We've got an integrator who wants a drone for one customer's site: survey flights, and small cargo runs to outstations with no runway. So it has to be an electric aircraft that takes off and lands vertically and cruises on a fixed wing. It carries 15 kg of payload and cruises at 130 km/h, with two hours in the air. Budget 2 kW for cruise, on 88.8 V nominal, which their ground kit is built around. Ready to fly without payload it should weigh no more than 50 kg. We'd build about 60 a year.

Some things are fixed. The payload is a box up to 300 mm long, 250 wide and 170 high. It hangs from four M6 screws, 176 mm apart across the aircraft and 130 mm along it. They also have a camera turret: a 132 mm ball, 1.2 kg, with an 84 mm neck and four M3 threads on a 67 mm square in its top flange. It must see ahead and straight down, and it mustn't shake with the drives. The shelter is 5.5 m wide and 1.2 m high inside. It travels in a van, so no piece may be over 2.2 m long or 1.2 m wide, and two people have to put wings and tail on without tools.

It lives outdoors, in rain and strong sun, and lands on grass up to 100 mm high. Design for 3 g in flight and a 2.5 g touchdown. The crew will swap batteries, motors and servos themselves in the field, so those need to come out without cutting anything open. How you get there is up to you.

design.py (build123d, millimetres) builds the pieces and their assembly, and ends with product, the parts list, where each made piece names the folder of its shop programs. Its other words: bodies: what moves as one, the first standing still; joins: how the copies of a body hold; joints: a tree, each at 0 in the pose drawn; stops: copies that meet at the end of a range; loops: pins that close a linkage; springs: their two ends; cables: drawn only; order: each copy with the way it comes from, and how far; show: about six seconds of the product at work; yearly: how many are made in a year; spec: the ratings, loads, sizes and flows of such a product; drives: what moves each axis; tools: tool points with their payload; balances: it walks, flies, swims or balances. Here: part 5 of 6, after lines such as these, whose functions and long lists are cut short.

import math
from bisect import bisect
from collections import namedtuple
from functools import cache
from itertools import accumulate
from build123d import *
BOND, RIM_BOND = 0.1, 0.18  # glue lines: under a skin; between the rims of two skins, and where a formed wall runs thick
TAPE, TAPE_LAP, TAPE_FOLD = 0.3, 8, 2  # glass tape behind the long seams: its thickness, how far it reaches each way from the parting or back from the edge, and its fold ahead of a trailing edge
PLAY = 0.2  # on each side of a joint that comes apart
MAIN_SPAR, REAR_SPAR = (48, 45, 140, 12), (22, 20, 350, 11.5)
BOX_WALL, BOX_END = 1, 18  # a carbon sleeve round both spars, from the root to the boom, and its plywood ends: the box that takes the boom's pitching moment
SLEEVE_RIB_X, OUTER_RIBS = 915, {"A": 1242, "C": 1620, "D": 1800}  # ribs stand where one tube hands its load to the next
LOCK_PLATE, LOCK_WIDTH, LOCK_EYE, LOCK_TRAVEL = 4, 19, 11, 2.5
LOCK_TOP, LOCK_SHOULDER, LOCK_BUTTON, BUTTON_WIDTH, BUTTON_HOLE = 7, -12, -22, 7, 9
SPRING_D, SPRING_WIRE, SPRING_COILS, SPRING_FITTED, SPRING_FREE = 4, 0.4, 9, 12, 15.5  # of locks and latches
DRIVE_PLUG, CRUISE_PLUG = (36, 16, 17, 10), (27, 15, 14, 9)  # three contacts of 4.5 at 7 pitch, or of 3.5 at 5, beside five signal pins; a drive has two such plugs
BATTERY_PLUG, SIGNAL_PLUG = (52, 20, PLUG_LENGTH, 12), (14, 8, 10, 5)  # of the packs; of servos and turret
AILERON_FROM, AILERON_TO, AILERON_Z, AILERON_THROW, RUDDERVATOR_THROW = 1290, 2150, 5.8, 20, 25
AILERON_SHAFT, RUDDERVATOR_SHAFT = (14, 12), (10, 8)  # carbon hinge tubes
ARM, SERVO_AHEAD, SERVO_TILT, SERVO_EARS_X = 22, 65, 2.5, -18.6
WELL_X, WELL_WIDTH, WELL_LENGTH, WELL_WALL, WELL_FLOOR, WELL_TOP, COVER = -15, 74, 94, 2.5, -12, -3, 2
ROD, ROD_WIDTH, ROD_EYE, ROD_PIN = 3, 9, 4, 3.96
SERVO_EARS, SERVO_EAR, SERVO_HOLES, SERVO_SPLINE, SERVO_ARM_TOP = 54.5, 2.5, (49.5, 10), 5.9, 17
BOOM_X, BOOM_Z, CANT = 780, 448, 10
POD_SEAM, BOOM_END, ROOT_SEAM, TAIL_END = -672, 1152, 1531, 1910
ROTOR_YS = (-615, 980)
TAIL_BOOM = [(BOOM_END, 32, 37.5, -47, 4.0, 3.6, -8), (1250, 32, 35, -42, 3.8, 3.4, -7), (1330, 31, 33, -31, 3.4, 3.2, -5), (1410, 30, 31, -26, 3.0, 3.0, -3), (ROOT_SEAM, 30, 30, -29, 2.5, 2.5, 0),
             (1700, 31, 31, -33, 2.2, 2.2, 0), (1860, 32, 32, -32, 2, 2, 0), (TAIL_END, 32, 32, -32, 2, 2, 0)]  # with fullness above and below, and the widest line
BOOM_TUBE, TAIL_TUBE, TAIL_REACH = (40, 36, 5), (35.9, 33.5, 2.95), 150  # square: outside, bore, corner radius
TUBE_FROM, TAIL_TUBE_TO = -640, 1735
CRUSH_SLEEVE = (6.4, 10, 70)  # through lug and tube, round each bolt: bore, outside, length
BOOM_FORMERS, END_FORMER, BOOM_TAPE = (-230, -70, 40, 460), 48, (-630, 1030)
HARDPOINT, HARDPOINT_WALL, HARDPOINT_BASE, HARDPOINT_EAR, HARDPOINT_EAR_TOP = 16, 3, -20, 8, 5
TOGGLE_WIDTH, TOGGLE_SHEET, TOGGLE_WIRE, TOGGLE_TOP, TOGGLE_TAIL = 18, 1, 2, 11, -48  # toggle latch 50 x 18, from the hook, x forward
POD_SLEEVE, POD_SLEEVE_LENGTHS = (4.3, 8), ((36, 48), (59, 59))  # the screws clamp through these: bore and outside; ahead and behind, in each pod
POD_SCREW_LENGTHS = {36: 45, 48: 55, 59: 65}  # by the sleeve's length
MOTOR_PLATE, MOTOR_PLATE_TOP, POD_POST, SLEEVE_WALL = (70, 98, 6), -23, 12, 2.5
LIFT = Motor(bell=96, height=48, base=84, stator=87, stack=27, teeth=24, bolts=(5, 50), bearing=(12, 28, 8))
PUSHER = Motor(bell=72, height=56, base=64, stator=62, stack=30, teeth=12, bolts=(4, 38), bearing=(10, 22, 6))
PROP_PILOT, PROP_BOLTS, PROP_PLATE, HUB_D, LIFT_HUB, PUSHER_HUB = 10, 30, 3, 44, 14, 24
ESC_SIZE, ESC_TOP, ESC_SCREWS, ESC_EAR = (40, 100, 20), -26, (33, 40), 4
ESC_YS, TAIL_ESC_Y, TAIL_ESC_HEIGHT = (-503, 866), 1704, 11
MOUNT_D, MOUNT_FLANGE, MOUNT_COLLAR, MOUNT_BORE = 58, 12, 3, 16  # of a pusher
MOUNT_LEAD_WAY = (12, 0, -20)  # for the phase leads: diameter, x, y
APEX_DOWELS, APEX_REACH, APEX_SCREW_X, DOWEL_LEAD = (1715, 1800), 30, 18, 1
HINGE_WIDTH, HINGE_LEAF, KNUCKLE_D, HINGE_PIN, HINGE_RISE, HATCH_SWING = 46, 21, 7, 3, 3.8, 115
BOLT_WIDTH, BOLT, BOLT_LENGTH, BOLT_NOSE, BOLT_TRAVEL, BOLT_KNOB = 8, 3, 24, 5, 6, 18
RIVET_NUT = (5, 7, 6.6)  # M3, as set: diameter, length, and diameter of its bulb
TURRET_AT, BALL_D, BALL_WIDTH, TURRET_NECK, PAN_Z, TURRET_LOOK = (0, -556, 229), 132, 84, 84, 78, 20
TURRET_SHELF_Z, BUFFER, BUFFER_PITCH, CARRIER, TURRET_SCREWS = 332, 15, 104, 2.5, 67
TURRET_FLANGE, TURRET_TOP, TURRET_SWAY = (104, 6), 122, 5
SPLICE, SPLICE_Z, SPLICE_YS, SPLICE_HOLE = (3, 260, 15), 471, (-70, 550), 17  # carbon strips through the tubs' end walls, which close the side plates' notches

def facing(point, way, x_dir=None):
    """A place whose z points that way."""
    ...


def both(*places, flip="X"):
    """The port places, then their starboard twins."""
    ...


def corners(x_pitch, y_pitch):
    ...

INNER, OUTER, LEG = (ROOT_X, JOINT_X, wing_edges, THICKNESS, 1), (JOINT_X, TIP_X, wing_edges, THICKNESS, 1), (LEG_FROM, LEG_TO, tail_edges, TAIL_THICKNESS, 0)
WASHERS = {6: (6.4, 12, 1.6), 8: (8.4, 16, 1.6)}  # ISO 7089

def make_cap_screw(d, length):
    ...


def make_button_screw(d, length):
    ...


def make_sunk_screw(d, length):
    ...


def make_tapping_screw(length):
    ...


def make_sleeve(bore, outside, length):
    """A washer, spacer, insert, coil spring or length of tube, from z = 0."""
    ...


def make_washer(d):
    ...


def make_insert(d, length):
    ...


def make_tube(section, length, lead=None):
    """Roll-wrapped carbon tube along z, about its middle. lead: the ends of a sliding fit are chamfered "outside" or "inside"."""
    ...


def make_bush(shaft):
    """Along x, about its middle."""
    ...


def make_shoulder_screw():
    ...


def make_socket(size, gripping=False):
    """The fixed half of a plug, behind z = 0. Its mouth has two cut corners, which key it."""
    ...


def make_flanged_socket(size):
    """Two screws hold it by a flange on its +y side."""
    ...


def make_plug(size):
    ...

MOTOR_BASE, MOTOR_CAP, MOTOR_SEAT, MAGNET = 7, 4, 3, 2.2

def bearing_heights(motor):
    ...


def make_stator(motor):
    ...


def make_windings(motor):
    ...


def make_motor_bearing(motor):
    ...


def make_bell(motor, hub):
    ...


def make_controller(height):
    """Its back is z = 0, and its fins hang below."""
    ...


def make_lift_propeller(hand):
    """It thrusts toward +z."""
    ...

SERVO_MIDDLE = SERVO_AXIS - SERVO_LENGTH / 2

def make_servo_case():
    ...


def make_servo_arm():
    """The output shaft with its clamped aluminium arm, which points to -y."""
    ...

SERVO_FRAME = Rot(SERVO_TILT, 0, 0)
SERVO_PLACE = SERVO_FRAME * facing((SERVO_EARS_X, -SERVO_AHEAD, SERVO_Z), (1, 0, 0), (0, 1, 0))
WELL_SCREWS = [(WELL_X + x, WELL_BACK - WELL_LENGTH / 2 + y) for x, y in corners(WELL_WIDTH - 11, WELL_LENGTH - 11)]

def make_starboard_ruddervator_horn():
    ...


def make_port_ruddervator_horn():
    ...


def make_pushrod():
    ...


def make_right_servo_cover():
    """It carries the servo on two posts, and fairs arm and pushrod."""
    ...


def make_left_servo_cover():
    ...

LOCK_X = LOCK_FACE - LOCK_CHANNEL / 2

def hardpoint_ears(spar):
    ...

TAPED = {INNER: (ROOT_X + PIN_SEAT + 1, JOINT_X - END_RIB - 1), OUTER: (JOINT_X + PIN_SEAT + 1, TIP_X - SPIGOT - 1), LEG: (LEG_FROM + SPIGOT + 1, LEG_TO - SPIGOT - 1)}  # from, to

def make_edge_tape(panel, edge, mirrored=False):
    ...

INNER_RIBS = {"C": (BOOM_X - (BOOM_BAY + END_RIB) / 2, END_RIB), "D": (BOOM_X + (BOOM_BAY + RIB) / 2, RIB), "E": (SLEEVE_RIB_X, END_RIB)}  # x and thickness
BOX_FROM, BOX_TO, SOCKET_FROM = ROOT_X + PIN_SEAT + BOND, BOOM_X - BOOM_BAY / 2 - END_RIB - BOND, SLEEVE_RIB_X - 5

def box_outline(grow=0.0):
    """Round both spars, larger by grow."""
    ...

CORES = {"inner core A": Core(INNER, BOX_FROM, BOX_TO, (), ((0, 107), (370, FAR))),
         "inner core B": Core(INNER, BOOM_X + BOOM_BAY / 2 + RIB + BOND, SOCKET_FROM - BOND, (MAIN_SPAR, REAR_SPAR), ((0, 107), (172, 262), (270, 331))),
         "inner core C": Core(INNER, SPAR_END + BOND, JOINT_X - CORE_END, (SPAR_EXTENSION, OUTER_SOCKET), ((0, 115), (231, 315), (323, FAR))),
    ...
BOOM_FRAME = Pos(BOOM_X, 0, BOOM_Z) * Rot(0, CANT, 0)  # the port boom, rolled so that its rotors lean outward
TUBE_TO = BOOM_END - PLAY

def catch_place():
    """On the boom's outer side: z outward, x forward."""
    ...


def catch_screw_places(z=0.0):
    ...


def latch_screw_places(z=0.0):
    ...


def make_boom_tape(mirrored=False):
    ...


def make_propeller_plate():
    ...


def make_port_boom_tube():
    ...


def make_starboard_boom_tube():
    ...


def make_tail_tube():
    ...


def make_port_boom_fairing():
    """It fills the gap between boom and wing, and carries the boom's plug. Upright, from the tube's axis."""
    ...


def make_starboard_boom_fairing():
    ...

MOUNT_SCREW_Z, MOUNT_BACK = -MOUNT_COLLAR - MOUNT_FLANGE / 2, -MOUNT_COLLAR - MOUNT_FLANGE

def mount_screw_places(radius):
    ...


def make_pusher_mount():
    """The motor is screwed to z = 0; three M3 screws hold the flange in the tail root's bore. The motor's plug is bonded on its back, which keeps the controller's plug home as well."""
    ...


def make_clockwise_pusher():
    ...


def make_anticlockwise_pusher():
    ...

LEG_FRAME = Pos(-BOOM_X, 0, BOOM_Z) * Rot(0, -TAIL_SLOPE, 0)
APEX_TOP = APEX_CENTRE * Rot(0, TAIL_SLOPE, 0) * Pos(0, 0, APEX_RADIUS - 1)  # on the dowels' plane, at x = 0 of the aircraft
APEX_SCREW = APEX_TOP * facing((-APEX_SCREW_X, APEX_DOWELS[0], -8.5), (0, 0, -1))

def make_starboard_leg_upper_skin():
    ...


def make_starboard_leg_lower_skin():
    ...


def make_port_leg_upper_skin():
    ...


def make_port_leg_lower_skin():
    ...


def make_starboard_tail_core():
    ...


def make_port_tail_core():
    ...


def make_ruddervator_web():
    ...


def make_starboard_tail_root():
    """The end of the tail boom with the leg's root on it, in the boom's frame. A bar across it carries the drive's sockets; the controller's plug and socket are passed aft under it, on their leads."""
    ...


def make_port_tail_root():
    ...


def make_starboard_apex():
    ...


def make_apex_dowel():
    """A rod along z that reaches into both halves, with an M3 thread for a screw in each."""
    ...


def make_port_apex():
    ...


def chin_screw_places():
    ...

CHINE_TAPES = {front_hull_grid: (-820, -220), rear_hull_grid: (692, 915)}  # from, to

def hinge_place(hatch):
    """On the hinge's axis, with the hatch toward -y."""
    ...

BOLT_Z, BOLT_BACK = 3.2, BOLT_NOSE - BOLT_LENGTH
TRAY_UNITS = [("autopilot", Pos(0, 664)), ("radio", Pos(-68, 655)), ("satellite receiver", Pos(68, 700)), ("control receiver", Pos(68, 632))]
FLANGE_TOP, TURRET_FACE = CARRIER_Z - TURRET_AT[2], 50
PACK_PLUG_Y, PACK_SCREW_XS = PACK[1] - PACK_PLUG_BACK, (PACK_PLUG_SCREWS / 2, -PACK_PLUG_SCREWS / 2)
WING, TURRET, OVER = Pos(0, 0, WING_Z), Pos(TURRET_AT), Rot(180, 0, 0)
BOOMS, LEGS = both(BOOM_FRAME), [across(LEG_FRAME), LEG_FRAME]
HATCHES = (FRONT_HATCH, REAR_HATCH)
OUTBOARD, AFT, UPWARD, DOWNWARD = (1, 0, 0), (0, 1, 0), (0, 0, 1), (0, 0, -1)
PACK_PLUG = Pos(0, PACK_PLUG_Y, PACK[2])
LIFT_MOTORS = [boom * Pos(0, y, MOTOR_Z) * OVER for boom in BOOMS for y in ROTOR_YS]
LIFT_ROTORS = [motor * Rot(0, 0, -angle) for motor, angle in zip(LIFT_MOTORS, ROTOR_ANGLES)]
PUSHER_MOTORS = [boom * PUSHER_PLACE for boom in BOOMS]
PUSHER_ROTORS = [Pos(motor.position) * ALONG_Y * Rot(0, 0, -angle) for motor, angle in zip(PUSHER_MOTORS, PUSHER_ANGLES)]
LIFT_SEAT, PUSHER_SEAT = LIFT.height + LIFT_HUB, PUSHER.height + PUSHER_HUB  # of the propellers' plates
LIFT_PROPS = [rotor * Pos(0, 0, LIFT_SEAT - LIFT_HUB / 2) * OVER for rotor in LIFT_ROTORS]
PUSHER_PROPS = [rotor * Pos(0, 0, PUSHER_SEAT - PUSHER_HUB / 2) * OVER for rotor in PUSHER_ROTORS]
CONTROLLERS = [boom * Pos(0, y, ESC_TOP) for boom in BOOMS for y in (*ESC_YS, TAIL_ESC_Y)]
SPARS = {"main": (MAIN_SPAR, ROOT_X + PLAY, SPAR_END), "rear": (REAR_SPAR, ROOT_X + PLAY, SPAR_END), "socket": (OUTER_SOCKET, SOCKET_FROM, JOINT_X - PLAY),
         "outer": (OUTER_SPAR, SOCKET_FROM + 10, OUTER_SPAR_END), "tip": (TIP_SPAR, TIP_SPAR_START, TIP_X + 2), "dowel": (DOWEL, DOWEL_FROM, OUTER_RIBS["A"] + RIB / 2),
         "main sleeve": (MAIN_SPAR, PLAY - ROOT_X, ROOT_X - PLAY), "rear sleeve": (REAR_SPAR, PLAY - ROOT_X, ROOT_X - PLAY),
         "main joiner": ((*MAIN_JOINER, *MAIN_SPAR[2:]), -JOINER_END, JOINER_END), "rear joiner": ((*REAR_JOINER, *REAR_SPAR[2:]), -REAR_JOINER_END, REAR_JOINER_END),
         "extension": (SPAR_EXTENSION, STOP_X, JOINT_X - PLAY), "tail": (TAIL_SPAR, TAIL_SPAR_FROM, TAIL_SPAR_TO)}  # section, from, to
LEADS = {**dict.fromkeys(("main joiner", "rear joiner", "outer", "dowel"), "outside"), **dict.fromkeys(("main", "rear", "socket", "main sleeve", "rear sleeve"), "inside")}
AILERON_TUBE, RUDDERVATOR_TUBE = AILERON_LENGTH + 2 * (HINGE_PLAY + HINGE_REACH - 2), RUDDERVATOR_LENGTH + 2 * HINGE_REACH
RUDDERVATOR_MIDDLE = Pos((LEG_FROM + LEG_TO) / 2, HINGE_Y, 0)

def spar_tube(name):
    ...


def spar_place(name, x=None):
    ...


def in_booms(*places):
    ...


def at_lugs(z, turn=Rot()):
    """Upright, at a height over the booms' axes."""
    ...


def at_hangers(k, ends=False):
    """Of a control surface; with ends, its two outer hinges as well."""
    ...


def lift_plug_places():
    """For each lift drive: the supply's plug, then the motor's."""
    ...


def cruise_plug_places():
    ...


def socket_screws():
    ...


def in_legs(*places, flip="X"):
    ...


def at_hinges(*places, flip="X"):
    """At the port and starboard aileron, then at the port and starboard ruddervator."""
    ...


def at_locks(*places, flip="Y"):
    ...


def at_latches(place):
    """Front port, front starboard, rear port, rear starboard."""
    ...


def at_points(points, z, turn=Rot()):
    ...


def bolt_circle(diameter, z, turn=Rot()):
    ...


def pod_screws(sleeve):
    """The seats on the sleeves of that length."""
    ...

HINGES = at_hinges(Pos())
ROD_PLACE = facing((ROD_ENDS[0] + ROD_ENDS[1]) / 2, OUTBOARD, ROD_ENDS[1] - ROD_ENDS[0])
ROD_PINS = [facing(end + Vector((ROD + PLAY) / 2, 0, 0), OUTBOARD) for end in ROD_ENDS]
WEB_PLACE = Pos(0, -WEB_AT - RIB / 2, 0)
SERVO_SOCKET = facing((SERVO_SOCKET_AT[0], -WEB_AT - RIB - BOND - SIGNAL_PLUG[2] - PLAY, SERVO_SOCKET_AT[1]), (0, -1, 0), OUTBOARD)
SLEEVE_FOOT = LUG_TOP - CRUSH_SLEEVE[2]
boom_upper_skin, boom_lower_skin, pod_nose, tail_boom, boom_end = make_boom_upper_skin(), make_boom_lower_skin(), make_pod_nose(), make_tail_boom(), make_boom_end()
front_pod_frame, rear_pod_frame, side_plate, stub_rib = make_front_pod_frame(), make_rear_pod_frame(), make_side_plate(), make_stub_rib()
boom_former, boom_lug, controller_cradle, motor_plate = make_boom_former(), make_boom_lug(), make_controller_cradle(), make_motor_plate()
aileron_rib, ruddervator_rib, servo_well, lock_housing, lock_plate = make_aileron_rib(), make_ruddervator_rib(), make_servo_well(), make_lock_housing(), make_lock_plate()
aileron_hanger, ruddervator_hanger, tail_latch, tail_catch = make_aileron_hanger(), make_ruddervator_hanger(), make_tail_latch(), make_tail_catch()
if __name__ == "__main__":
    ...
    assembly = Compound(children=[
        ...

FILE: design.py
        *[middle * Rot(0, 90, 0) * make_tube(RUDDERVATOR_SHAFT, RUDDERVATOR_TUBE) for middle in in_legs(RUDDERVATOR_MIDDLE)],  # Ruddervator hinge tube
        HINGES[2] * make_port_ruddervator_horn(),  # Port ruddervator horn-1
        HINGES[3] * make_starboard_ruddervator_horn(),  # Starboard ruddervator horn-1
        *[place * make_insert(3, 4) for place in at_hinges(ROD_PINS[1] * Pos(0, 0, -ROD - PLAY))],  # Horn insert
        *[place * aileron_hanger for k in (0, 1) for place in at_hangers(k)],  # Aileron hanger
        *[place * ruddervator_hanger for k in (2, 3) for place in at_hangers(k)],  # Ruddervator hanger
        *[place * make_bush(AILERON_SHAFT) for k in (0, 1) for place in at_hangers(k, True)],  # Aileron bush
        *[place * make_bush(RUDDERVATOR_SHAFT) for k in (2, 3) for place in at_hangers(k, True)],  # Ruddervator bush
        *[place * make_socket(SIGNAL_PLUG, True) for place in at_hinges(SERVO_SOCKET)],  # Servo socket
        *[place * make_plug(SIGNAL_PLUG) for place in at_hinges(SERVO_SOCKET)],  # Servo plug
        *[place * servo_well for place in at_hinges(Pos(WELL_X, 0, 0))],  # Servo well
        *[HINGES[k] * SERVO_FRAME * make_right_servo_cover() for k in (0, 3)],  # Right servo cover
        *[HINGES[k] * SERVO_FRAME * make_left_servo_cover() for k in (1, 2)],  # Left servo cover
        *[place * make_tapping_screw(9.5) for place in at_hinges(*(SERVO_FRAME * seat for seat in at_points(WELL_SCREWS, WELL_FLOOR - COVER, OVER)))],  # Servo cover screw
        *[place * make_servo_case() for place in at_hinges(SERVO_PLACE, flip="Y")],  # Servo case
        *[place * make_servo_arm() for place in at_hinges(SERVO_PLACE)],  # Servo arm
        *[place * make_tapping_screw(9.5) for place in at_hinges(*(SERVO_PLACE * Pos(SERVO_MIDDLE + x, y, SERVO_EAR) for x, y in corners(*SERVO_HOLES)))],  # Servo screw
        *[place * make_pushrod() for place in at_hinges(ROD_PLACE)],  # Pushrod
        *[place * make_shoulder_screw() for place in at_hinges(*ROD_PINS)],  # Pushrod pin with thread lock
        # Booms
        *[place * boom_upper_skin for place in BOOMS],  # Boom upper skin
        *[place * boom_lower_skin for place in BOOMS],  # Boom lower skin
        *[place * pod_nose for place in BOOMS],  # Pod nose
        *[place * make_boom_tape() for place in BOOMS],  # Left boom tape
        *[place * make_boom_tape(True) for place in BOOMS],  # Right boom tape
        BOOMS[0] * make_port_boom_tube(),  # Port boom tube-1
        BOOMS[1] * make_starboard_boom_tube(),  # Starboard boom tube-1
        *[place * make_sleeve(*CRUSH_SLEEVE) for place in at_lugs(SLEEVE_FOOT)],  # Crush sleeve
        *[place * boom_former for place in in_booms(*(Pos(0, y, 0) for y in BOOM_FORMERS))],  # Boom former
        *[place * boom_lug for place in at_lugs(0)],  # Boom lug
        *[place * make_washer(6) for place in at_lugs(SLEEVE_FOOT, OVER)],  # Boom washer
        *[place * make_cap_screw(6, 90) for place in at_lugs(SLEEVE_FOOT - WASHERS[6][2], OVER)],  # Boom bolt with nylon patch
        Pos(BOOM_X, 0, BOOM_Z) * make_port_boom_fairing(),  # Port boom fairing-1
        Pos(-BOOM_X, 0, BOOM_Z) * make_starboard_boom_fairing(),  # Starboard boom fairing-1
        *[place * boom_end for place in BOOMS],  # Boom end
        *[place * tail_catch for place in in_booms(*both(catch_place(), flip="Y"))],  # Tail catch
        *[place * make_tapping_screw(9.5) for place in in_booms(*catch_screw_places(TOGGLE_SHEET))],  # Tail catch screw
        # Lift drives
        *[place * front_pod_frame for place in in_booms(Pos(0, ROTOR_YS[0], 0))],  # Front pod frame
        *[place * rear_pod_frame for place in in_booms(Pos(0, ROTOR_YS[1], 0))],  # Rear pod frame
        *[place * motor_plate for place in both(*(BOOM_FRAME * Pos(0, y, MOTOR_PLATE_TOP) for y in ROTOR_YS), flip="Y")],  # Motor plate
        *[place * OVER * make_sleeve(*POD_SLEEVE, 36) for place in pod_screws(36)],  # Short pod sleeve
        *[place * make_cap_screw(4, POD_SCREW_LENGTHS[36]) for place in pod_screws(36)],  # Short pod screw with nylon patch
        *[place * OVER * make_sleeve(*POD_SLEEVE, 48) for place in pod_screws(48)],  # Middle pod sleeve
        *[place * make_cap_screw(4, POD_SCREW_LENGTHS[48]) for place in pod_screws(48)],  # Middle pod screw with nylon patch
        *[place * OVER * make_sleeve(*POD_SLEEVE, 59) for place in pod_screws(59)],  # Long pod sleeve
        *[place * make_cap_screw(4, POD_SCREW_LENGTHS[59]) for place in pod_screws(59)],  # Long pod screw with nylon patch
        *[place * make_stator(LIFT) for place in LIFT_MOTORS],  # Lift motor stator
        *[place * make_windings(LIFT) for place in LIFT_MOTORS],  # Lift motor windings
        *[place * Pos(0, 0, z) * make_motor_bearing(LIFT) for place in LIFT_MOTORS for z in bearing_heights(LIFT)],  # Lift motor bearing
        *[place * make_bell(LIFT, LIFT_HUB) for place in LIFT_ROTORS],  # Lift motor rotor
        *[motor * place * make_sunk_screw(5, 12) for motor in LIFT_MOTORS for place in bolt_circle(LIFT.bolts[1], -MOTOR_PLATE[2], OVER)],  # Lift motor screw with thread lock
        *[LIFT_PROPS[k] * make_lift_propeller(-1) for k in (0, 3)],  # Clockwise lift propeller
        *[LIFT_PROPS[k] * make_lift_propeller(1) for k in (1, 2)],  # Anticlockwise lift propeller
        *[rotor * Pos(0, 0, z) * make_propeller_plate() for rotors, z in ((LIFT_ROTORS, LIFT_SEAT), (PUSHER_ROTORS, PUSHER_SEAT)) for rotor in rotors],  # Propeller plate
        *[rotor * place * make_cap_screw(4, 25) for rotor in LIFT_ROTORS for place in bolt_circle(PROP_BOLTS, LIFT_SEAT + PROP_PLATE)],  # Lift hub screw with thread lock
        *[place * controller_cradle for place in in_booms(*(Pos(0, y, 0) for y in ESC_YS))],  # Controller cradle
        *[CONTROLLERS[k] * make_controller(ESC_SIZE[2]) for k in (0, 1, 3, 4)],  # Lift controller
        *[place * make_controller(TAIL_ESC_HEIGHT) for place in CONTROLLERS[2::3]],  # Cruise controller
        *[controller * place * make_tapping_screw(9.5) for controller in CONTROLLERS for place in at_points(corners(*ESC_SCREWS), -ESC_EAR, OVER)],  # Controller screw
        *[place * make_flanged_socket(DRIVE_PLUG) for place in lift_plug_places()],  # Drive socket
        *[place * make_plug(DRIVE_PLUG) for place in lift_plug_places()],  # Drive plug
        *[place * make_flanged_socket(CRUISE_PLUG) for place in cruise_plug_places()],  # Cruise socket
        *[place * make_plug(CRUISE_PLUG) for place in cruise_plug_places()],  # Cruise plug
        *[place * make_tapping_screw(9.5) for place in socket_screws()],  # Socket screw
        # Tail
        *[place * tail_boom for place in BOOMS],  # Tail boom
        *[place * make_tail_tube() for place in BOOMS],  # Tail tube
        *[place * tail_latch for place in in_booms(*both(catch_place(), flip="Y"))],  # Tail latch
        *[place * make_tapping_screw(9.5) for place in in_booms(*latch_screw_places(TOGGLE_SHEET))],  # Tail latch screw
        BOOMS[0] * make_port_tail_root(),  # Port tail root-1
        BOOMS[1] * make_starboard_tail_root(),  # Starboard tail root-1
        LEGS[0] * make_port_leg_upper_skin(),  # Port tail upper skin-1
        LEGS[0] * make_port_leg_lower_skin(),  # Port tail lower skin-1
        LEGS[1] * make_starboard_leg_upper_skin(),  # Starboard tail upper skin-1
        LEGS[1] * make_starboard_leg_lower_skin(),  # Starboard tail lower skin-1
        *[place * make_edge_tape(LEG, 0) for place in in_legs(Pos(), flip="Z")],  # Tail nose tape
        *[place * spar_tube("tail") for place in in_legs(spar_place("tail"))],  # Tail spar
        LEGS[0] * make_port_tail_core(),  # Port tail core-1
        LEGS[1] * make_starboard_tail_core(),  # Starboard tail core-1
        *[place * make_ruddervator_web() for place in at_hinges(WEB_PLACE, flip="Y")[2:]],  # Ruddervator web
        LEGS[0] * make_port_apex(),  # Port apex-1
        LEGS[1] * make_starboard_apex(),  # Starboard apex-1
        *[LEG_FRAME * APEX_TOP * facing((0, y, 0), OUTBOARD, UPWARD) * make_apex_dowel() for y in APEX_DOWELS],  # Apex dowel
        *[place * make_button_screw(3, 12) for place in in_legs(APEX_SCREW)],  # Apex screw
        # Cruise drives
        *[place * make_pusher_mount() for place in PUSHER_MOTORS],  # Pusher mount
        *[place * Pos(*MOUNT_LEAD_WAY[1:], MOUNT_BACK) * make_sleeve(MOUNT_LEAD_WAY[0] - 2, MOUNT_LEAD_WAY[0], -MOUNT_BACK) for place in PUSHER_MOTORS],  # Lead bush
        *[motor * place * make_button_screw(3, 8) for motor in PUSHER_MOTORS for place in mount_screw_places(TAIL_BOOM[-1][1])],  # Mount screw with thread lock
        *[place * make_stator(PUSHER) for place in PUSHER_MOTORS],  # Cruise motor stator
        *[place * make_windings(PUSHER) for place in PUSHER_MOTORS],  # Cruise motor windings
        *[place * Pos(0, 0, z) * make_motor_bearing(PUSHER) for place in PUSHER_MOTORS for z in bearing_heights(PUSHER)],  # Cruise motor bearing
        *[place * make_bell(PUSHER, PUSHER_HUB) for place in PUSHER_ROTORS],  # Cruise motor rotor
        *[motor * place * make_cap_screw(4, 20) for motor in PUSHER_MOTORS for place in bolt_circle(PUSHER.bolts[1], -MOUNT_COLLAR - MOUNT_FLANGE, OVER)],  # Cruise motor screw with thread lock
        PUSHER_PROPS[0] * make_anticlockwise_pusher(),  # Anticlockwise pusher propeller-1
        PUSHER_PROPS[1] * make_clockwise_pusher(),  # Clockwise pusher propeller-1
        *[rotor * place * make_cap_screw(4, 35) for rotor in PUSHER_ROTORS for place in bolt_circle(PROP_BOLTS, PUSHER_SEAT + PROP_PLATE)],  # Pusher hub screw with thread lock
    ])


# ---------------------------------------------------------------- the product: pieces

GREY, BLACK, PLAIN = "#9fb2c2 paint", "black paint", "white plastic"
SIDES = ("Port", "Starboard")
CARBON_DENSITY, TAPE_DENSITY = 1.55, 1.7  # g/cm3
CORE_GRAMS = {"inner core A": 132, "inner core B": 36, "inner core C": 83, "outer core A": 73, "outer core B": 28, "outer core C": 63, "tail core": 57, "box core": 55}


def made(material, finish, *names, **more):
    return {name: {"folder": name.lower().replace(" ", "_"), "material": material, "finish": finish, **more} for name in names}


def handed(*names):
    return [f"{side} {name}" for name in names for side in SIDES]


def lettered(name, letters="ABC"):
    return [f"{name} {letter}" for letter in letters]


def unit(name, grams, finish="black plastic", material="PA6", **more):
    return {"bought": name, "grams": grams, "finish": finish, "material": material, **more}


def carbon(section, length, more=""):
    outside, bore, *_ = section
    return unit(f"roll-wrapped carbon tube {outside:g} x {bore:g}, cut to {length:.0f}{more}", round(math.pi / 4 * (outside ** 2 - bore ** 2) * length * CARBON_DENSITY / 1000), "black plastic", "carbon fibre")


def spar_stock(name):
    section, start, end = SPARS[name]
    return carbon(section, end - start, {"outside": ", ground, ends chamfered", "inside": ", mouths chamfered"}.get(LEADS.get(name), ""))


def square_stock(tube, length, more):
    outside, bore, radius = tube
    area = outside ** 2 - bore ** 2 - (4 - math.pi) * (radius ** 2 - (radius - (outside - bore) / 2) ** 2)
    return unit(f"roll-wrapped square carbon tube {outside:g} x {bore:g}, cut to {length:.0f}, {more}", round(area * length * CARBON_DENSITY / 1000), "black plastic", "carbon fibre")


def tape(length, *names):
    return {name: unit(f"woven glass tape 20 x {TAPE:g}, {length:.0f} long, wet out with epoxy, {name.lower()}", round(20 * TAPE * length * TAPE_DENSITY / 1000), PLAIN, "glass fibre") for name in names}


def foam_core(name, copy):
    return unit(f"rigid XPS foam board 30 kg/m3, hot-wire cut as the {copy.lower()}", CORE_GRAMS[name], "#bcd3e6 plastic", "foam")


def spacer(thread_d, bore, outside, length):
    return unit(f"aluminium round spacer M{thread_d} x {length}, plain, outside {outside}", round(math.pi / 4 * (outside ** 2 - bore ** 2) * length * 2.7 / 1000, 1), "aluminium", "aluminium 6061-T6")


def xyz(point):
    return [round(v, 3) + 0.0 for v in (point.position if isinstance(point, Location) else Vector(point))]


def way(place, direction=UPWARD):
    return xyz((place * Pos(direction)).position - place.position)


def thread(place, d, length, male=False):
    """From a place, against its z."""
    return {"male": male, "d": d, "pitch": {3: 0.5, 4: 0.7, 5: 0.8, 6: 1, 12: 0.75}[d], "from": xyz(place), "to": xyz(place * Pos(0, 0, -length))}


def motor_parts(role, name, motor, stator, windings, bearing, rotor):
    """With the grams of each part."""
    return {f"{role} motor stator": unit(name, stator, "#26282b paint", "aluminium 6061-T6", threads=[thread(place, motor.bolts[0], MOTOR_BASE) for place in bolt_circle(motor.bolts[1], 0, OVER)]),
            f"{role} motor windings": unit(name, windings, "copper", "copper"), f"{role} motor bearing": unit(name, bearing, "steel", "bearing steel 100Cr6"),
            f"{role} motor rotor": unit(name, rotor, BLACK, "aluminium 6061-T6", threads=[thread(place, 4, 10) for place in bolt_circle(PROP_BOLTS, motor.height)])}


TURRET_NAME = "two-axis camera turret 132 mm, 12 V 15 W, brushless gimbal motors with encoders and slip ring"
TOGGLE_NAME = "toggle latch 50 x 18 with its catch plate, wire bail and safety catch, stainless, 300 N"
SERVO_NAME = "sealed digital servo, standard case, 7.4 V, 4 N m, steel gears, magnetic encoder"
STANDARD = {  # liquid thread lock cracks PC: screws that pass through a skin, or come out often, have a nylon patch
    "ISO4762 M3x4": ["Latch knob with thread lock"], "ISO4762 M3x8": ["Turret screw with thread lock"], "ISO4762 M3x20": ["Board screw"], "ISO4762 M4x12": ["Battery plug screw"], "ISO4762 M4x10": ["Foot screw with thread lock"],
    "ISO4762 M4x20": ["Cruise motor screw with thread lock"], "ISO4762 M4x25": ["Lift hub screw with thread lock"], "ISO4762 M4x35": ["Pusher hub screw with thread lock"],
    "ISO4762 M4x45": ["Short pod screw with nylon patch"], "ISO4762 M4x55": ["Middle pod screw with nylon patch"], "ISO4762 M4x65": ["Long pod screw with nylon patch"], "ISO4762 M5x30": ["Post bolt with nylon patch"],
    "ISO4762 M6x45": ["Gear bolt with nylon patch"], "ISO10642 M6x50": ["Belly bolt"], "ISO4762 M6x90": ["Boom bolt with nylon patch"],
    "ISO7380 M3x8": ["Chin screw with nylon patch", "Mount screw with thread lock", "Bus bar screw with thread lock", "Bus cover screw with nylon patch"], "ISO7380 M3x12": ["Unit bolt", "Lock screw with thread lock"], "ISO7380 M4x6": ["Buffer screw with thread lock"], "ISO10642 M5x12": ["Lift motor screw with thread lock"],
    "ISO10511 M3": ["Board nut", "Unit nut"], "ISO10511 M4": ["Buffer nut"], "ISO7040 M6": ["Belly nut"], "CLINCH M6": ["Gear nut"],
    "ISO7089 M6": ["Belly washer", "Boom washer"], "ISO4017 M8x20": ["Bus stud"], "ISO7089 M8": ["Bus washer"], "ISO4032 M8": ["Bus nut"], "ISO2338 3x45": ["Hinge pin"],
    "INSERT M3x4": ["Horn insert"], "INSERT M4x8": ["Foot insert"], "INSERT M5x8": ["Post insert"],
    "TAPPING 2.9x8": ["Nose cap screw", "Unit screw"], "TAPPING 2.9x9.5": ["Servo cover screw", "Servo screw", "Tail latch screw", "Tail catch screw", "Controller screw", "Socket screw"],
    "TAPPING 2.9x13": ["Bus base screw"], "ISO7380 M3x12 with nylon patch": ["Apex screw"]}
PIECES = {
    **made("PC", GREY, "Front hull", "Rear hull", "Bay roof", "Nose deck", "Centre deck", "Front hatch", "Boom upper skin", "Boom lower skin", "Aileron skin", "Ruddervator skin",
           *handed("inner upper skin", "inner lower skin", "outer upper skin", "outer lower skin", "tail upper skin", "tail lower skin")),
    **made("PA12", GREY, "Tail deck", "Rear hatch", "Aileron hanger", "Ruddervator hanger", "Nose cap", "Pod nose", "Tail boom", "Front deck leaf", "Front hatch leaf", "Rear deck leaf", "Rear hatch leaf", "Aileron rib", "Ruddervator rib", "Right servo cover", "Left servo cover", "Servo well",
           *handed(*lettered("root fairing"), "chin panel", "wing tip", "boom fairing", "tail root", "apex", "inner hinge block", "outer hinge block", "aileron horn", "ruddervator horn", "front latch", "rear latch", "front keeper", "rear keeper")),
    **made("PA12", PLAIN, "Antenna cup", "Front rim fore", "Front rim aft", "Rear rim", "Post backing", "Bus cover", "Boom end", "Front pod frame", "Rear pod frame", "Controller cradle"),
    **made("PA12", BLACK, "Rear post", "Pitot mast"),
    **made("plywood", "birch", "Nose frame", "Battery frame", "Front wall frame", "Rear wall frame", "Post frame", "Front gear frame", "Rear gear frame", "Battery floor", "Battery stop", "Turret shelf", "Avionics tray",
           "Side plate", "Front deck frame", "Rear deck frame", "Stub rib", "Payload beam", "Root rib", "Inner end rib", "Outer root rib", "Root box end", "Boom box end", "Spar ring", "Spar stop", "Keel plate", "Aileron web", "Ruddervator web", "Boom former",
           *lettered("Inner rib", INNER_RIBS), *lettered("Outer rib", OUTER_RIBS)),
    **made("foam", "black rubber", "Root gasket", "Outer gasket"),
    **made("phenolic laminate", "#6b3f22 plastic", "Bus base"),
    **made("aluminium 6061-T6", "aluminium", "Payload plate", "Turret carrier", "Lock housing", "Boom lug", "Gear board", "Pushrod", "Apex dowel"),
    **made("aluminium 6061-T6", "aluminium", "Front hardpoint", threads=[thread(place, 6, 20) for place in at_points(corners(0, 2 * hardpoint_ears(MAIN_SPAR))[::2], HARDPOINT_BASE, OVER)]),
    **made("aluminium 6061-T6", "aluminium", "Rear hardpoint", threads=[thread(place, 6, 20) for place in at_points(corners(0, 2 * hardpoint_ears(REAR_SPAR))[::2], HARDPOINT_BASE, OVER)]),
    **made("aluminium 6061-T6", "black anodised aluminium", "Motor plate", "Propeller plate", "Pusher mount"),
    **made("aluminium 6061-T6", BLACK, "Gear bow"),
    **made("stainless steel 304", "stainless steel", "Lock plate", "Latch bolt", "Latch spring"), "Lock spring": made("stainless steel 304", "stainless steel", "Latch spring")["Latch spring"],
    **made("stainless steel 303", "stainless steel", "Lock pin"),
    **made("copper", "tin", "Bus bar"),
    **made("beech", "beech", "Clockwise pusher propeller", "Anticlockwise pusher propeller"),
    **made("FR4", "green", "Interface board"),
    **{name: {"bought": size} for size, names in STANDARD.items() for name in names},
    "Main spar": spar_stock("main"), "Spar extension": spar_stock("extension"), "Rear spar": spar_stock("rear"), "Outer spar sleeve": spar_stock("socket"), "Outer spar": spar_stock("outer"), "Tip spar": spar_stock("tip"), "Wing dowel": spar_stock("dowel"),
    "Main sleeve": spar_stock("main sleeve"), "Rear sleeve": spar_stock("rear sleeve"), "Main joiner": spar_stock("main joiner"), "Rear joiner": spar_stock("rear joiner"), "Tail spar": spar_stock("tail"),
    **dict.fromkeys(handed("boom tube"), square_stock(BOOM_TUBE, TUBE_TO - TUBE_FROM, "mouth chamfered, cross-drilled through its bonded lugs")),
    "Box sleeve": unit(f"braided carbon sleeve 150 mm, 45 degrees, cut to {BOX_TO - BOX_FROM:.0f}, wet out with epoxy to {BOX_WALL} mm", round((box_outline(BOND + BOX_WALL).area - box_outline(BOND).area) * (BOX_TO - BOX_FROM) * CARBON_DENSITY / 1000), "black plastic", "carbon fibre"),
    "Box core": foam_core("box core", "box core"), **{copy: foam_core(name, copy) for name in CORES for copy in handed(name)},
    **tape(TAPED[INNER][1] - TAPED[INNER][0], *handed("inner nose tape", "trailing tape")), **tape(TAPED[OUTER][1] - TAPED[OUTER][0], *handed("outer nose tape")), **tape(TAPED[LEG][1] - TAPED[LEG][0], "Tail nose tape"),
    **tape(BOOM_TAPE[1] - BOOM_TAPE[0], "Left boom tape", "Right boom tape"),
    **{name: piece for end, (y0, y1) in zip(("front", "rear"), CHINE_TAPES.values()) for name, piece in tape(y1 - y0, *handed(f"{end} chine tape")).items()},
    "Crush sleeve": spacer(6, *CRUSH_SLEEVE), **{f"{size} pod sleeve": spacer(4, *POD_SLEEVE, length) for size, length in zip(("Short", "Middle", "Long"), POD_SCREW_LENGTHS)},
    "Aileron bush": unit("plain bush 14 x 16 x 10, dry-running plastic", 0.7, "grey plastic"), "Ruddervator bush": unit("plain bush 10 x 12 x 10, dry-running plastic", 0.5, "grey plastic"),
    "Chin nut": unit("aluminium rivet nut M3, small head, grip 0.5 to 2", 0.3, "aluminium", "aluminium 6061-T6", set=True, threads=[thread(Pos(), 3, RIVET_NUT[1])]),
    "Tail latch": unit(TOGGLE_NAME, 10, "stainless steel", "stainless steel 304"),
    "Tail catch": unit(TOGGLE_NAME, 2, "stainless steel", "stainless steel 304"),
    "Tail tube": square_stock(TAIL_TUBE, TAIL_TUBE_TO - BOOM_END + TAIL_REACH, "ground, nose chamfered"),
    "Splice strip": unit(f"pultruded carbon strip {SPLICE[2]} x {SPLICE[0]}, cut to {SPLICE[1]}", round(math.prod(SPLICE) * CARBON_DENSITY / 1000), "black plastic", "carbon fibre"),
    "Aileron hinge tube": carbon(AILERON_SHAFT, AILERON_TUBE), "Ruddervator hinge tube": carbon(RUDDERVATOR_SHAFT, RUDDERVATOR_TUBE),
    **motor_parts("Lift", "brushless outrunner motor 8727, 24S, 5.5 kW, 12 N m peak, Hall sensors", LIFT, 440, 230, 21, 290),
    **motor_parts("Cruise", "brushless outrunner motor 6230, 24S, 2.5 kW, 5 N m peak, Hall sensors", PUSHER, 280, 150, 10, 200),
    "Clockwise lift propeller": unit("carbon propeller 30 x 10 inch, clockwise", 130, "#16181d paint", "carbon fibre"),
    "Anticlockwise lift propeller": unit("carbon propeller 30 x 10 inch, anticlockwise", 130, "#16181d paint", "carbon fibre"),
    "Lift controller": unit("sealed motor controller 24S (150 V), 80 A, 120 A peak, CAN, with two plug-ended leads", 190, "black anodised aluminium", "aluminium 6061-T6"),
    "Cruise controller": unit("sealed flat motor controller 24S (150 V), 40 A, 60 A peak, CAN, with two plug-ended leads", 110, "black anodised aluminium", "aluminium 6061-T6"),
    "Servo case": unit(SERVO_NAME, 72), "Servo arm": unit(SERVO_NAME, 6, "aluminium", "aluminium 6061-T6", threads=[thread(Pos(0, -ARM, SERVO_ARM_TOP), 3, 5)]),
    "Pushrod pin with thread lock": unit("shoulder screw 4 x 3.2, M3", 1.5, "stainless steel", "stainless steel 304", threads=[thread(Pos(0, 0, -ROD - PLAY), 3, 4, male=True)]),
    "Turret base": unit(TURRET_NAME, 260, "#c9ccce paint", "aluminium 6061-T6", threads=[thread(place, 3, TURRET_FLANGE[1]) for place in at_points(corners(TURRET_SCREWS, TURRET_SCREWS), FLANGE_TOP)]),
    "Turret yoke": unit(TURRET_NAME, 340, "#c9ccce paint", "aluminium 6061-T6"), "Turret ball": unit(TURRET_NAME, 560, "#c9ccce paint", "aluminium 6061-T6"),
    "Day camera window": unit(TURRET_NAME, 4, "#10141c paint", "glass"), "Thermal camera window": unit(TURRET_NAME, 14, "#a08a3c paint", "glass"),
    "Turret buffer": unit("hollow silicone camera damper 15 x 15, 30 Shore A, 4 N/mm, M4 stud 10 mm and tapped hole", 4, "black rubber", "silicone", threads=[thread(Pos(), 4, 10, male=True), thread(Pos(0, 0, BUFFER), 4, 4)]),
    "Battery": unit("lithium battery pack 12S, 44.4 V 55 Ah, for two in series, with protection board, thermistor, isolated CAN and carrying handle", 9500, "#23303f plastic", "PC",
                    threads=[thread(PACK_PLUG * Pos(x, 0, 0), 4, 10) for x in PACK_SCREW_XS]),
    "Battery pad": unit("self-adhesive foam strip 25 x 6", 3, "black rubber", "foam"),
    "Battery plug": unit("keyed anti-spark battery plug with screw lock, 2 x 200 A, 400 A peak, 150 V, with signal pins", 55),
    "Battery strap": unit("hook-and-loop battery strap 25 mm", 20, "black fabric", "fabric"),
    "Power socket": unit("sealed keyed blind-mate socket, 1 x 200 A, 3 x 100 A and 10 pins of 5 A, 150 V", 40), "Power plug": unit("sealed keyed blind-mate plug, 1 x 200 A, 3 x 100 A and 10 pins of 5 A, 150 V", 40),
    "Small socket": unit("sealed keyed blind-mate socket, 2 x 40 A and 6 pins of 5 A, 150 V", 12), "Small plug": unit("sealed keyed blind-mate plug, 2 x 40 A and 6 pins of 5 A, 150 V", 12),
    "Drive socket": unit("keyed flange socket, 3 x 80 A and 5 signal pins, 150 V", 15), "Drive plug": unit("keyed plug, 3 x 80 A and 5 signal pins, 150 V", 15),
    "Cruise socket": unit("keyed flange socket, 3 x 40 A and 5 signal pins, 150 V", 9), "Cruise plug": unit("keyed plug, 3 x 40 A and 5 signal pins, 150 V", 9),
    "Battery lug": unit("tinned copper tube lug 25 mm2, M8", 6.6, "tin", "copper"), "Return lug": unit("tinned copper tube lug 16 mm2, M8", 4.5, "tin", "copper"),
    "Bus spring washer": unit("spring lock washer M8, DIN 127 B, 8.1 x 14.8 x 2", 1.6, "zinc steel", "spring steel"),
    "Servo socket": unit("keyed socket, 3 x 5 A", 1.2), "Servo plug": unit("keyed plug, 3 x 5 A", 1.2), "Turret plug": unit("keyed plug, 10 x 2 A", 2),
    "Main fuse": unit("bolted fuse 300 A 150 V DC in its holder", 220), "Current sensor": unit("Hall current and voltage sensor 400 A 150 V, CAN", 55),
    "Contactor": unit("sealed bistable DC contactor 250 A, 400 A peak, 150 V, with precharge, its own coil supply, an enabling loop, and pulse inputs to close and open", 430),
    "Motor fuse block": unit("covered fuse block 150 V DC, 4 x 80 A and 2 x 40 A", 330), "Avionics fuse block": unit("covered fuse block 150 V DC, 5 x 5 A, with return bar", 60),
    "Regulator": unit("sealed step-down regulator, 150 V in, adjustable, 100 W", 80, "black anodised aluminium", "aluminium 6061-T6"),
    "Servo regulator": unit("sealed step-down regulator, 150 V in, 7.4 V 25 A", 120, "black anodised aluminium", "aluminium 6061-T6"),
    "Autopilot": unit("VTOL autopilot with triple inertial sensors and barometers, 5 V 5 W", 110, "#30343a plastic"), "Data radio": unit("data and video radio, 12 V 12 W", 95, "#30343a plastic"),
    "Satellite receiver": unit("dual-antenna RTK receiver, 5 V 1.5 W", 45, "#30343a plastic"), "Control receiver": unit("remote control receiver, 5 V 0.5 W", 15), "Airspeed sensor": unit("differential pressure sensor, 5 V, CAN", 10),
    "Satellite antenna": unit("multi-band satellite patch antenna 56 mm", 50, PLAIN, "ASA"), "Radio aerial": unit("rod aerial 1.4 GHz", 12),
    "Arming switch": unit("sealed panel push button 12 mm, latching, flat, two poles, 2 A", 10, "stainless steel", "stainless steel 304", threads=[thread(Pos(), 12, 12, male=True)]),
    "Switch nut": unit("panel nut M12 x 0.75", 1.4, "nickel", "brass C360", threads=[thread(Pos(0, 0, 3), 12, 3)]),
    "Beacon": unit("white LED strobe 7.4 V 1 W", 5, PLAIN, "PC"), "Red tip light": unit("red LED position light 7.4 V 0.5 W", 4, "red plastic", "PC"), "Green tip light": unit("green LED position light 7.4 V 0.5 W", 4, "green plastic", "PC"),
    "Pitot tube": unit("pitot-static tube 6 mm", 8, "stainless steel", "stainless steel 304"),
    "Lead bush": unit("nylon plain bush 10 x 12 x 15", 0.6, PLAIN), "Rubber foot": unit("screw-on rubber foot 20 x 10", 3, "black rubber", "rubber"),
    "Gear shoe": unit("rubber end cap for flat bar 28 x 12", 7, "black rubber", "rubber"),
    "Front hatch seal": unit("self-adhesive foam sealing tape 6 x 3", 3, "black rubber", "foam"), "Rear hatch seal": unit("self-adhesive foam sealing tape 6 x 3, rear", 2, "black rubber", "foam"),
    "Belly spacer": unit("aluminium round spacer M6 x 20, plain, outside 12", 4.4, "aluminium", "aluminium 6061-T6"), "Board spacer": unit("nylon round spacer M3 x 8, plain, outside 6", 0.2, PLAIN),
}


# ---------------------------------------------------------------- the product: bodies, joins and joints

def share(name, k=0, each=1):
    """The k-th set of a piece's copies."""
    return [f"{name}-{k * each + n + 1}" for n in range(each)]

def one(name, k=0):
    return f"{name}-{k + 1}"


def ones(*names, k=0):
    return [one(name, k) for name in names]


def sided(side, *names):
    return [one(f"{SIDES[side]} {name}") for name in names]


def joined(how, firsts, seconds):
    return [[first, second, how] for first in firsts for second in seconds]


def glued(firsts, seconds):
    return joined("glue", firsts, seconds)


SURFACES = [name.lower() for name in (*handed("aileron"), *handed("ruddervator"))]
ROTORS = [f"{side.lower()} {end} rotor" for side in SIDES for end in ("front", "rear")]
PUSHERS = [name.lower() for name in handed("pusher")]
LIFT_PROP_COPIES = [one("Clockwise lift propeller"), one("Anticlockwise lift propeller"), one("Anticlockwise lift propeller", 1), one("Clockwise lift propeller", 1)]
PUSHER_PROP_COPIES = ones("Anticlockwise pusher propeller", "Clockwise pusher propeller")
CONTROLLER_COPIES = [copy for side in (0, 1) for copy in (*share("Lift controller", side, 2), one("Cruise controller", side))]
COVER_COPIES = [one("Right servo cover"), one("Left servo cover"), one("Left servo cover", 1), one("Right servo cover", 1)]
LOCK_NAMES = [f"{side.lower()} {joint} lock" for side in SIDES for joint in ("root", "outer")]
LATCH_NAMES = [f"{side} {end}" for end in ("front", "rear") for side in SIDES]
HATCH_NAMES = ("Front", "Rear")
DECKS = ones("Nose deck", "Centre deck", "Tail deck")


def surface_parts(k):
    """Skins, ribs, hinge tube and horn."""
    kind, side = ("Aileron", "Ruddervator")[k // 2], k % 2
    return share(f"{kind} skin", side, 2), share(f"{kind} rib", side, 5), share(f"{kind} hinge tube", side), sided(side, f"{kind.lower()} horn")


def motor_copies(role, k):
    return [*ones(f"{role} motor stator", f"{role} motor windings", f"{role} motor rotor", k=k), *share(f"{role} motor bearing", k, 2)]


BODIES = {
    "frame": ones("Front hull"),
    **{name: [one("Lift motor rotor", k), LIFT_PROP_COPIES[k], one("Propeller plate", k), *share("Lift hub screw with thread lock", k, 4)] for k, name in enumerate(ROTORS)},
    **{name: [one("Cruise motor rotor", k), PUSHER_PROP_COPIES[k], one("Propeller plate", 4 + k), *share("Pusher hub screw with thread lock", k, 4)] for k, name in enumerate(PUSHERS)},
    **{name: [*(copy for part in surface_parts(k) for copy in part), one("Horn insert", k), one("Pushrod pin with thread lock", 2 * k + 1)] for k, name in enumerate(SURFACES)},
    **{f"{name} servo": [one("Servo arm", k), one("Pushrod pin with thread lock", 2 * k)] for k, name in enumerate(SURFACES)},
    **{f"{name} rod": [one("Pushrod", k)] for k, name in enumerate(SURFACES)},
    "turret yoke": ones("Turret yoke"), "turret ball": ones("Turret ball", "Day camera window", "Thermal camera window"),
    **{f"{end.lower()} hatch": [*ones(f"{end} hatch", f"{end} hatch leaf"), *ones(*handed(f"{end.lower()} keeper"))] for end in HATCH_NAMES},
    **{f"{name.lower()} bolt": ones("Latch bolt", "Latch knob with thread lock", k=k) for k, name in enumerate(LATCH_NAMES)},
    **{name: [one("Lock plate", k)] for k, name in enumerate(LOCK_NAMES)},
}


def fuselage_joins():
    plates, stubs, sleeves = share("Side plate", 0, 2), share("Stub rib", 0, 2), ones("Main sleeve", "Rear sleeve")
    floor, frames, fairings = ones("Battery floor"), ones("Front gear frame", "Rear gear frame"), [sided(k, *lettered("root fairing")) for k in (0, 1)]
    return [*glued(ones("Front hull"), [*ones("Nose frame", "Battery frame", "Front wall frame", "Turret shelf", "Bay roof", "Pitot mast"), *floor, *frames, DECKS[0]]),
            *glued(ones("Rear hull"), [*ones("Rear wall frame", "Post frame", "Avionics tray", "Post backing", "Bay roof"), DECKS[2]]),
            *glued(ones("Turret shelf"), ones("Nose frame", "Battery frame")), *glued(floor, [*ones("Battery frame", "Front wall frame", "Battery stop"), *frames]), *glued(ones("Gear board"), frames),
            *joined("crimp", ones("Front hull"), share("Chin nut", 0, len(chin_screw_places()))), *joined("press", ones("Gear board"), share("Gear nut", 0, 4)),
            *glued(ones("Battery stop"), ones("Battery pad")), *joined("press", ones("Turret base"), ones("Turret plug")),
            *glued([one("Front hull"), DECKS[0]], ones(*handed("front chine tape"))), *glued([one("Rear hull"), DECKS[2]], ones(*handed("rear chine tape"))),
            *glued(ones("Avionics tray"), [*ones("Rear wall frame", "Post frame"), one("Satellite antenna", 1)]),
            *glued(plates, [*ones("Battery frame", "Avionics tray", "Bay roof", "Front deck frame", "Rear deck frame", "Centre deck"), *floor, *sleeves, *share("Payload beam", 0, 2)]),
            *(join for k in (0, 1) for join in glued([plates[k]], share("Splice strip", k, 2))), *glued(plates, ones("Front wall frame", "Rear wall frame")),
            *glued(share("Keel plate", 0, 2), ones("Post backing", "Post frame", "Rear wall frame", "Avionics tray", "Rear hull")),
            *glued(stubs, sleeves), *(join for k in (0, 1) for join in [*glued(fairings[k], [stubs[k], one("Bay roof")]), *glued(fairings[k][::2], ones("Centre deck"))]), *(join for k in (0, 1) for join in glued([stubs[k]], [one("Power socket", 2 * k)])),
            *glued(ones("Centre deck"), [*ones("Nose deck", "Tail deck", "Front deck frame", "Rear deck frame", "Beacon", "Rear deck leaf"), *stubs]),
            *glued(ones("Nose deck"), ones("Antenna cup", "Front rim fore", "Front rim aft", "Front deck leaf", *handed("front latch"))), *glued(ones("Tail deck"), ones("Rear rim", "Rear deck leaf", *handed("rear latch"))),
            *glued(ones("Front hatch seal"), ones("Front rim fore", "Front rim aft")), *glued(ones("Rear hatch seal"), ones("Rear rim")),
            *(join for k, end in enumerate(HATCH_NAMES) for join in [*glued(ones(f"{end} hatch"), ones(f"{end} hatch leaf", *handed(f"{end.lower()} keeper"))), *glued(ones(f"{end} deck leaf"), [one("Hinge pin", k)])]),
            *glued(ones("Antenna cup"), ones("Satellite antenna")), *glued(ones("Pitot mast"), ones("Pitot tube")), *glued(ones("Rear post"), ones("Radio aerial")), *glued(ones("Gear bow"), share("Gear shoe", 0, 2)),
            *joined("press", ones("Rear post"), ones("Foot insert")), *joined("press", ones("Post backing"), share("Post insert", 0, 4)), *([*ones("Battery", "Battery plug", k=k), "press"] for k in (0, 1)),
            *joined("tie", share("Battery strap", 0, 2), [*share("Battery", 0, 2), *floor])]


def potted_nuts():
    """Nuts that no spanner reaches once the fuselage is closed sit in a fillet of epoxy."""
    tray_nuts = 2 * len(TRAY_UNITS)
    return [*glued(ones("Avionics tray"), [*share("Board nut", 0, 4), *share("Unit nut", 0, tray_nuts)]), *glued(ones("Turret shelf"), share("Unit nut", len(TRAY_UNITS), 2)),
            *(join for k in range(4) for join in glued([one("Belly washer", k)], [one("Belly nut", k), one("Payload beam", k // 2)]))]


def wing_joins(side):
    of = lambda *names: ones(*names, k=side)
    inner, outer, ends = of(*lettered("Inner rib", INNER_RIBS)), of(*lettered("Outer rib", OUTER_RIBS)), of("Root box end", "Boom box end")
    root, end, outer_root, web, rings = of("Root rib"), of("Inner end rib"), of("Outer root rib"), of("Aileron web"), share("Spar ring", side, 2)
    inner_skins, outer_skins = sided(side, "inner upper skin", "inner lower skin"), sided(side, "outer upper skin", "outer lower skin")
    inner_cores, outer_cores = sided(side, *lettered("inner core")), sided(side, *lettered("outer core"))
    return [*glued(inner_skins, [*root, *inner, *end, *inner_cores]), *glued(inner_skins[:1], inner_skins[1:]), *glued(of("Main spar", "Rear spar"), [*root, *inner, *ends, *of("Box sleeve", "Box core"), inner_cores[1]]),
            *glued(of("Outer spar sleeve"), [inner[2], *end, inner_cores[2]]), *glued(of("Main spar"), [*of("Front hardpoint"), *rings]), *glued(of("Spar extension"), [*rings, *end, inner_cores[2]]),
            *glued(of("Rear spar"), of("Rear hardpoint", "Spar stop")), *glued(inner[:2], [one("Power socket", 2 * side + 1)]),
            *glued(of("Box sleeve"), [*ends, *of("Box core"), inner_cores[0]]), *glued(root, [ends[0], *of("Root gasket")]), *glued(inner[:1], ends[1:]),
            *glued(inner_skins, sided(side, "inner nose tape", "trailing tape")), *glued(outer_skins, sided(side, "outer nose tape")),
            *glued(root, ones("Power plug", "Lock pin", k=2 * side)), *glued(end, [one("Small socket", 2 * side)]), *glued(outer_root, [one("Small plug", 2 * side), one("Lock pin", 2 * side + 1), *of("Outer gasket")]),
            *glued(outer_skins, [*outer_root, *outer, *outer_cores, *web, *sided(side, "wing tip", "inner hinge block", "outer hinge block")]), *glued(outer_skins[:1], outer_skins[1:]),
            *glued(of("Outer spar"), [*outer_root, *outer, *outer_cores[:2]]), *glued(of("Wing dowel"), [*outer_root, outer[0]]), *glued(of("Tip spar"), [*outer[1:], *outer_cores[1:], *sided(side, "wing tip")]),
            *glued(of("Servo well"), [outer_skins[1], *web]), *glued(sided(side, "wing tip"), ones(("Red tip light", "Green tip light")[side]))]


def boom_joins(side):
    of = lambda *names: ones(*names, k=side)
    skins, formers, tube, lugs = of("Boom upper skin", "Boom lower skin"), share("Boom former", side, len(BOOM_FORMERS)), sided(side, "boom tube"), share("Boom lug", side, 4)
    return [*glued(tube, [*formers, *lugs, *share("Crush sleeve", side, 4), *share("Controller cradle", side, 2), *of("Front pod frame", "Rear pod frame", "Boom end")]),
            *([lug, sleeve, "glue"] for lug, sleeve in zip(lugs, share("Crush sleeve", side, 4))),
            *glued(of("Front pod frame"), [*share("Short pod sleeve", side, 2), *share("Middle pod sleeve", side, 2)]), *glued(of("Rear pod frame"), share("Long pod sleeve", side, 4)),
            *glued(skins, of("Boom end", "Pod nose", "Left boom tape", "Right boom tape")), *glued(skins[:1], [skins[1], *formers, *sided(side, "boom fairing")]),
            *glued(sided(side, "boom fairing"), [one("Power plug", 2 * side + 1)]), *glued(of("Boom end"), [one("Small socket", 2 * side + 1)])]


def drive_joins(side):
    """The sockets are screwed to the airframe. A motor's plug is bonded on its plate or mount, which also lies behind the controller's plug."""
    seats = [*(("Drive", k, one("Motor plate", k)) for k in (2 * side, 2 * side + 1)), ("Cruise", side, one("Pusher mount", side))]
    return [join for kind, k, plate in seats for join in ([plate, one(f"{kind} plug", 2 * k + 1), "glue"], [*ones(f"{kind} socket", f"{kind} plug", k=2 * k), "press"])]


def tail_joins(side):
    of = lambda *names: ones(*names, k=side)
    skins, core, ends = sided(side, "tail upper skin", "tail lower skin"), sided(side, "tail core"), sided(side, "tail root", "apex")
    return [*glued(of("Tail tube"), [*of("Tail boom"), ends[0]]), *glued(of("Tail boom"), [ends[0], one("Small plug", 2 * side + 1)]), *glued(of("Tail spar"), [*core, *ends]),
            *glued(skins, [*core, *ends, *of("Ruddervator web", "Tail nose tape")]), *glued(skins[:1], skins[1:]), *glued([one("Servo well", 2 + side)], [skins[1], *of("Ruddervator web")]),
            *joined("press", of("Pusher mount"), of("Lead bush"))]


def surface_joins(k):
    (skins, ribs, tube, horn), kind, side = surface_parts(k), ("Aileron", "Ruddervator")[k // 2], k % 2
    hangers, ends = share(f"{kind} hanger", side, 2), sided(side, "inner hinge block", "outer hinge block") if k < 2 else sided(side, "tail root", "apex")
    return [*glued(ribs, [*skins, *tube]), *glued(skins[:1], skins[1:]), *glued(horn, skins[1:]), *joined("press", horn, [one("Horn insert", k)]),
            *glued([one(f"{kind} web", side)], [*hangers, one("Servo socket", k)]), [*ones("Servo socket", "Servo plug", k=k), "press"],
            *([seat, bush, "glue"] for seat, bush in zip([*hangers, *ends[::-1 if k in (1, 2) else 1]], share(f"{kind} bush", side, 4)))]


JOINS = [*fuselage_joins(), *potted_nuts(), *(join for side in (0, 1) for join in (*wing_joins(side), *boom_joins(side), *drive_joins(side), *tail_joins(side))), *(join for k in range(4) for join in surface_joins(k))]


def joint(name, place, axis=UPWARD, kind="hinge", on="frame", moves=None, **more):
    return {"name": name, "type": kind, "on": on, "moves": moves or name, "at": xyz(place), "axis": way(place, axis), **more}


THROWS = (AILERON_THROW,) * 2 + (RUDDERVATOR_THROW,) * 2
ARM_AXES, ROD_AXES, HORN_AXES = at_hinges(SERVO_PLACE), at_hinges(ROD_PINS[0]), at_hinges(ROD_PINS[1])
JOINTS = [
    *(joint(name, place, DOWNWARD) for name, place in zip(ROTORS + PUSHERS, LIFT_MOTORS + PUSHER_MOTORS)),
    *(joint(f"{name} servo", place, range=[-throw, throw]) for name, place, throw in zip(SURFACES, ARM_AXES, THROWS)),
    *(joint(name, place, range=[-throw - 2, throw + 2]) for name, place, throw in zip(SURFACES, at_hinges(facing((0, 0, 0), OUTBOARD)), THROWS)),
    *(joint(f"{name} rod", place, on=f"{name} servo") for name, place in zip(SURFACES, ROD_AXES)),
    joint("turret pan", TURRET, moves="turret yoke"), joint("turret tilt", TURRET, OUTBOARD, on="turret yoke", moves="turret ball", range=[-20 - TURRET_LOOK, 100 - TURRET_LOOK]),
    *(joint(f"{end.lower()} hatch", hinge_place(hatch), (-1, 0, 0), range=[0, HATCH_SWING], holds_by="hand", after={f"{side.lower()} {end.lower()} bolt": BOLT_TRAVEL for side in SIDES}) for end, hatch in zip(HATCH_NAMES, HATCHES)),
    *(joint(f"{name.lower()} bolt", place, (-1, 0, 0), "slide", range=[0, BOLT_TRAVEL]) for name, place in zip(LATCH_NAMES, at_latches(Pos(0, 0, BOLT_Z)))),
    *(joint(name, place, kind="slide", range=[0, LOCK_TRAVEL]) for name, place in zip(LOCK_NAMES, at_locks(Pos(LOCK_X, 0, 0)))),
]
LOOPS = [{"between": [f"{name} rod", name], "at": xyz(place), "axis": way(place)} for name, place in zip(SURFACES, HORN_AXES)]
STOPS = [*({"joint": f"{end.lower()} hatch", "at": HATCH_SWING, "between": ones(f"{end} hatch leaf", f"{end} deck leaf")} for end in HATCH_NAMES),
         *({"joint": f"{name.lower()} bolt", "at": at, "between": [one(moving, k), one(f"{name} latch")]} for k, name in enumerate(LATCH_NAMES) for at, moving in ((0, "Latch knob with thread lock"), (BOLT_TRAVEL, "Latch bolt"))),
         *({"joint": name, "at": at, "between": ones("Lock plate", "Lock housing", k=k)} for k, name in enumerate(LOCK_NAMES) for at in (0, LOCK_TRAVEL))]
SPRINGS = [*({"copy": one("Latch spring", k), "from": ["frame", xyz(place * Pos(-SPRING_FITTED, 0, 0))], "to": [f"{name.lower()} bolt", xyz(place)]} for k, (name, place) in enumerate(zip(LATCH_NAMES, at_latches(Pos(BOLT_BACK, 0, BOLT_Z))))),
           *({"copy": one("Lock spring", k), "from": ["frame", xyz(place * Pos(0, 0, SPRING_FITTED))], "to": [name, xyz(place)]} for k, (name, place) in enumerate(zip(LOCK_NAMES, at_locks(Pos(LOCK_X, 0, LOCK_TOP)))))]
DRIVES = [*({"joint": name, "by": ones("Lift motor stator", "Lift motor rotor", k=k), "rated": 7, "peak": 12, "speed": 5400 * 6} for k, name in enumerate(ROTORS)),
          *({"joint": name, "by": ones("Cruise motor stator", "Cruise motor rotor", k=k), "rated": 3, "peak": 5, "speed": 5500 * 6} for k, name in enumerate(PUSHERS)),
          *({"joint": f"{name} servo", "by": ones("Servo case", "Servo arm", k=k), "rated": 2.5, "peak": 4, "speed": 400} for k, name in enumerate(SURFACES)),
          {"joint": "turret pan", "by": ones("Turret base", "Turret yoke"), "rated": 0.2, "peak": 0.4, "speed": 100}, {"joint": "turret tilt", "by": ones("Turret yoke", "Turret ball"), "rated": 0.2, "peak": 0.4, "speed": 100}]


# ---------------------------------------------------------------- the product: order of assembly

FORWARD, TO_PORT, TO_STARBOARD = (0, -1, 0), (1, 0, 0), (-1, 0, 0)


def put(copies, source=None, travel=40, **more):
    step = {"put": [copies] if isinstance(copies, str) else list(copies)}
    return {**step, "from": xyz(source), "travel": travel, **more} if source else {**step, **more}


def each(copies, places, travel=30, direction=UPWARD):
    """One step a copy, along the z of its place."""
    return [put(copy, way(place, direction), travel) for copy, place in zip(copies, places)]


def fitted(name, steps, source, travel=40, **more):
    """Built aside, then put in as one."""
    return [{"group": name, "steps": steps}, put(f"@{name}", source, travel, **more)]


def taped(skin, tapes, up):
    """A lower skin goes on with its tapes cured in it."""
    return fitted(f"taped {skin[0].lower()}", [put(skin), put(tapes, up)], -Vector(up), 70)


def lock_steps(k, rib, inboard):
    """The plate and its spring lie in the housing before this is screwed to the rib."""
    outboard = -Vector(inboard)
    steps = [put(one("Lock housing", k)), put(one("Lock plate", k), outboard), put(one("Lock spring", k), outboard)]
    return [put(rib), *fitted(LOCK_NAMES[k], steps, inboard), put(share("Lock screw with thread lock", k, 2), outboard)]


def pin_steps(k, rib, plug, gasket, outboard):
    return [put(rib), put(plug, outboard), put(one("Lock pin", k), outboard), put(gasket, -outboard)]


def belly_steps(k, plate, bolt):
    return [put(share("Belly spacer", k, 4), DOWNWARD), put(one(plate), DOWNWARD), put(share(bolt, 0, 4), DOWNWARD, 60)]


def turret_steps():
    """It goes in from below on its carrier, once the fuselage is closed, and comes out the same way."""
    turret = [put(ones("Turret base", "Turret yoke", "Turret ball", "Day camera window", "Thermal camera window")), put(one("Turret carrier"), UPWARD, 50), put(share("Turret screw with thread lock", 0, 4), UPWARD), put(one("Turret plug"), UPWARD)]
    return [*fitted("turret", turret, DOWNWARD, 120), put(share("Buffer screw with thread lock", 0, 4), DOWNWARD),
            put(sided(0, "chin panel"), TO_PORT, 130), put(sided(1, "chin panel"), TO_STARBOARD, 130), *each(share("Chin screw with nylon patch", 0, len(chin_screw_places())), chin_screw_places())]


def unit_steps(face, copies, first=0):
    """Units that are bolted through a thin board."""
    bolts, nuts = ([copy for n in range(len(copies)) for copy in share(name, first + n, 2)] for name in ("Unit bolt", "Unit nut"))
    return [put(copies, way(face)), put(bolts, way(face)), put(nuts, way(face, DOWNWARD), 15)]
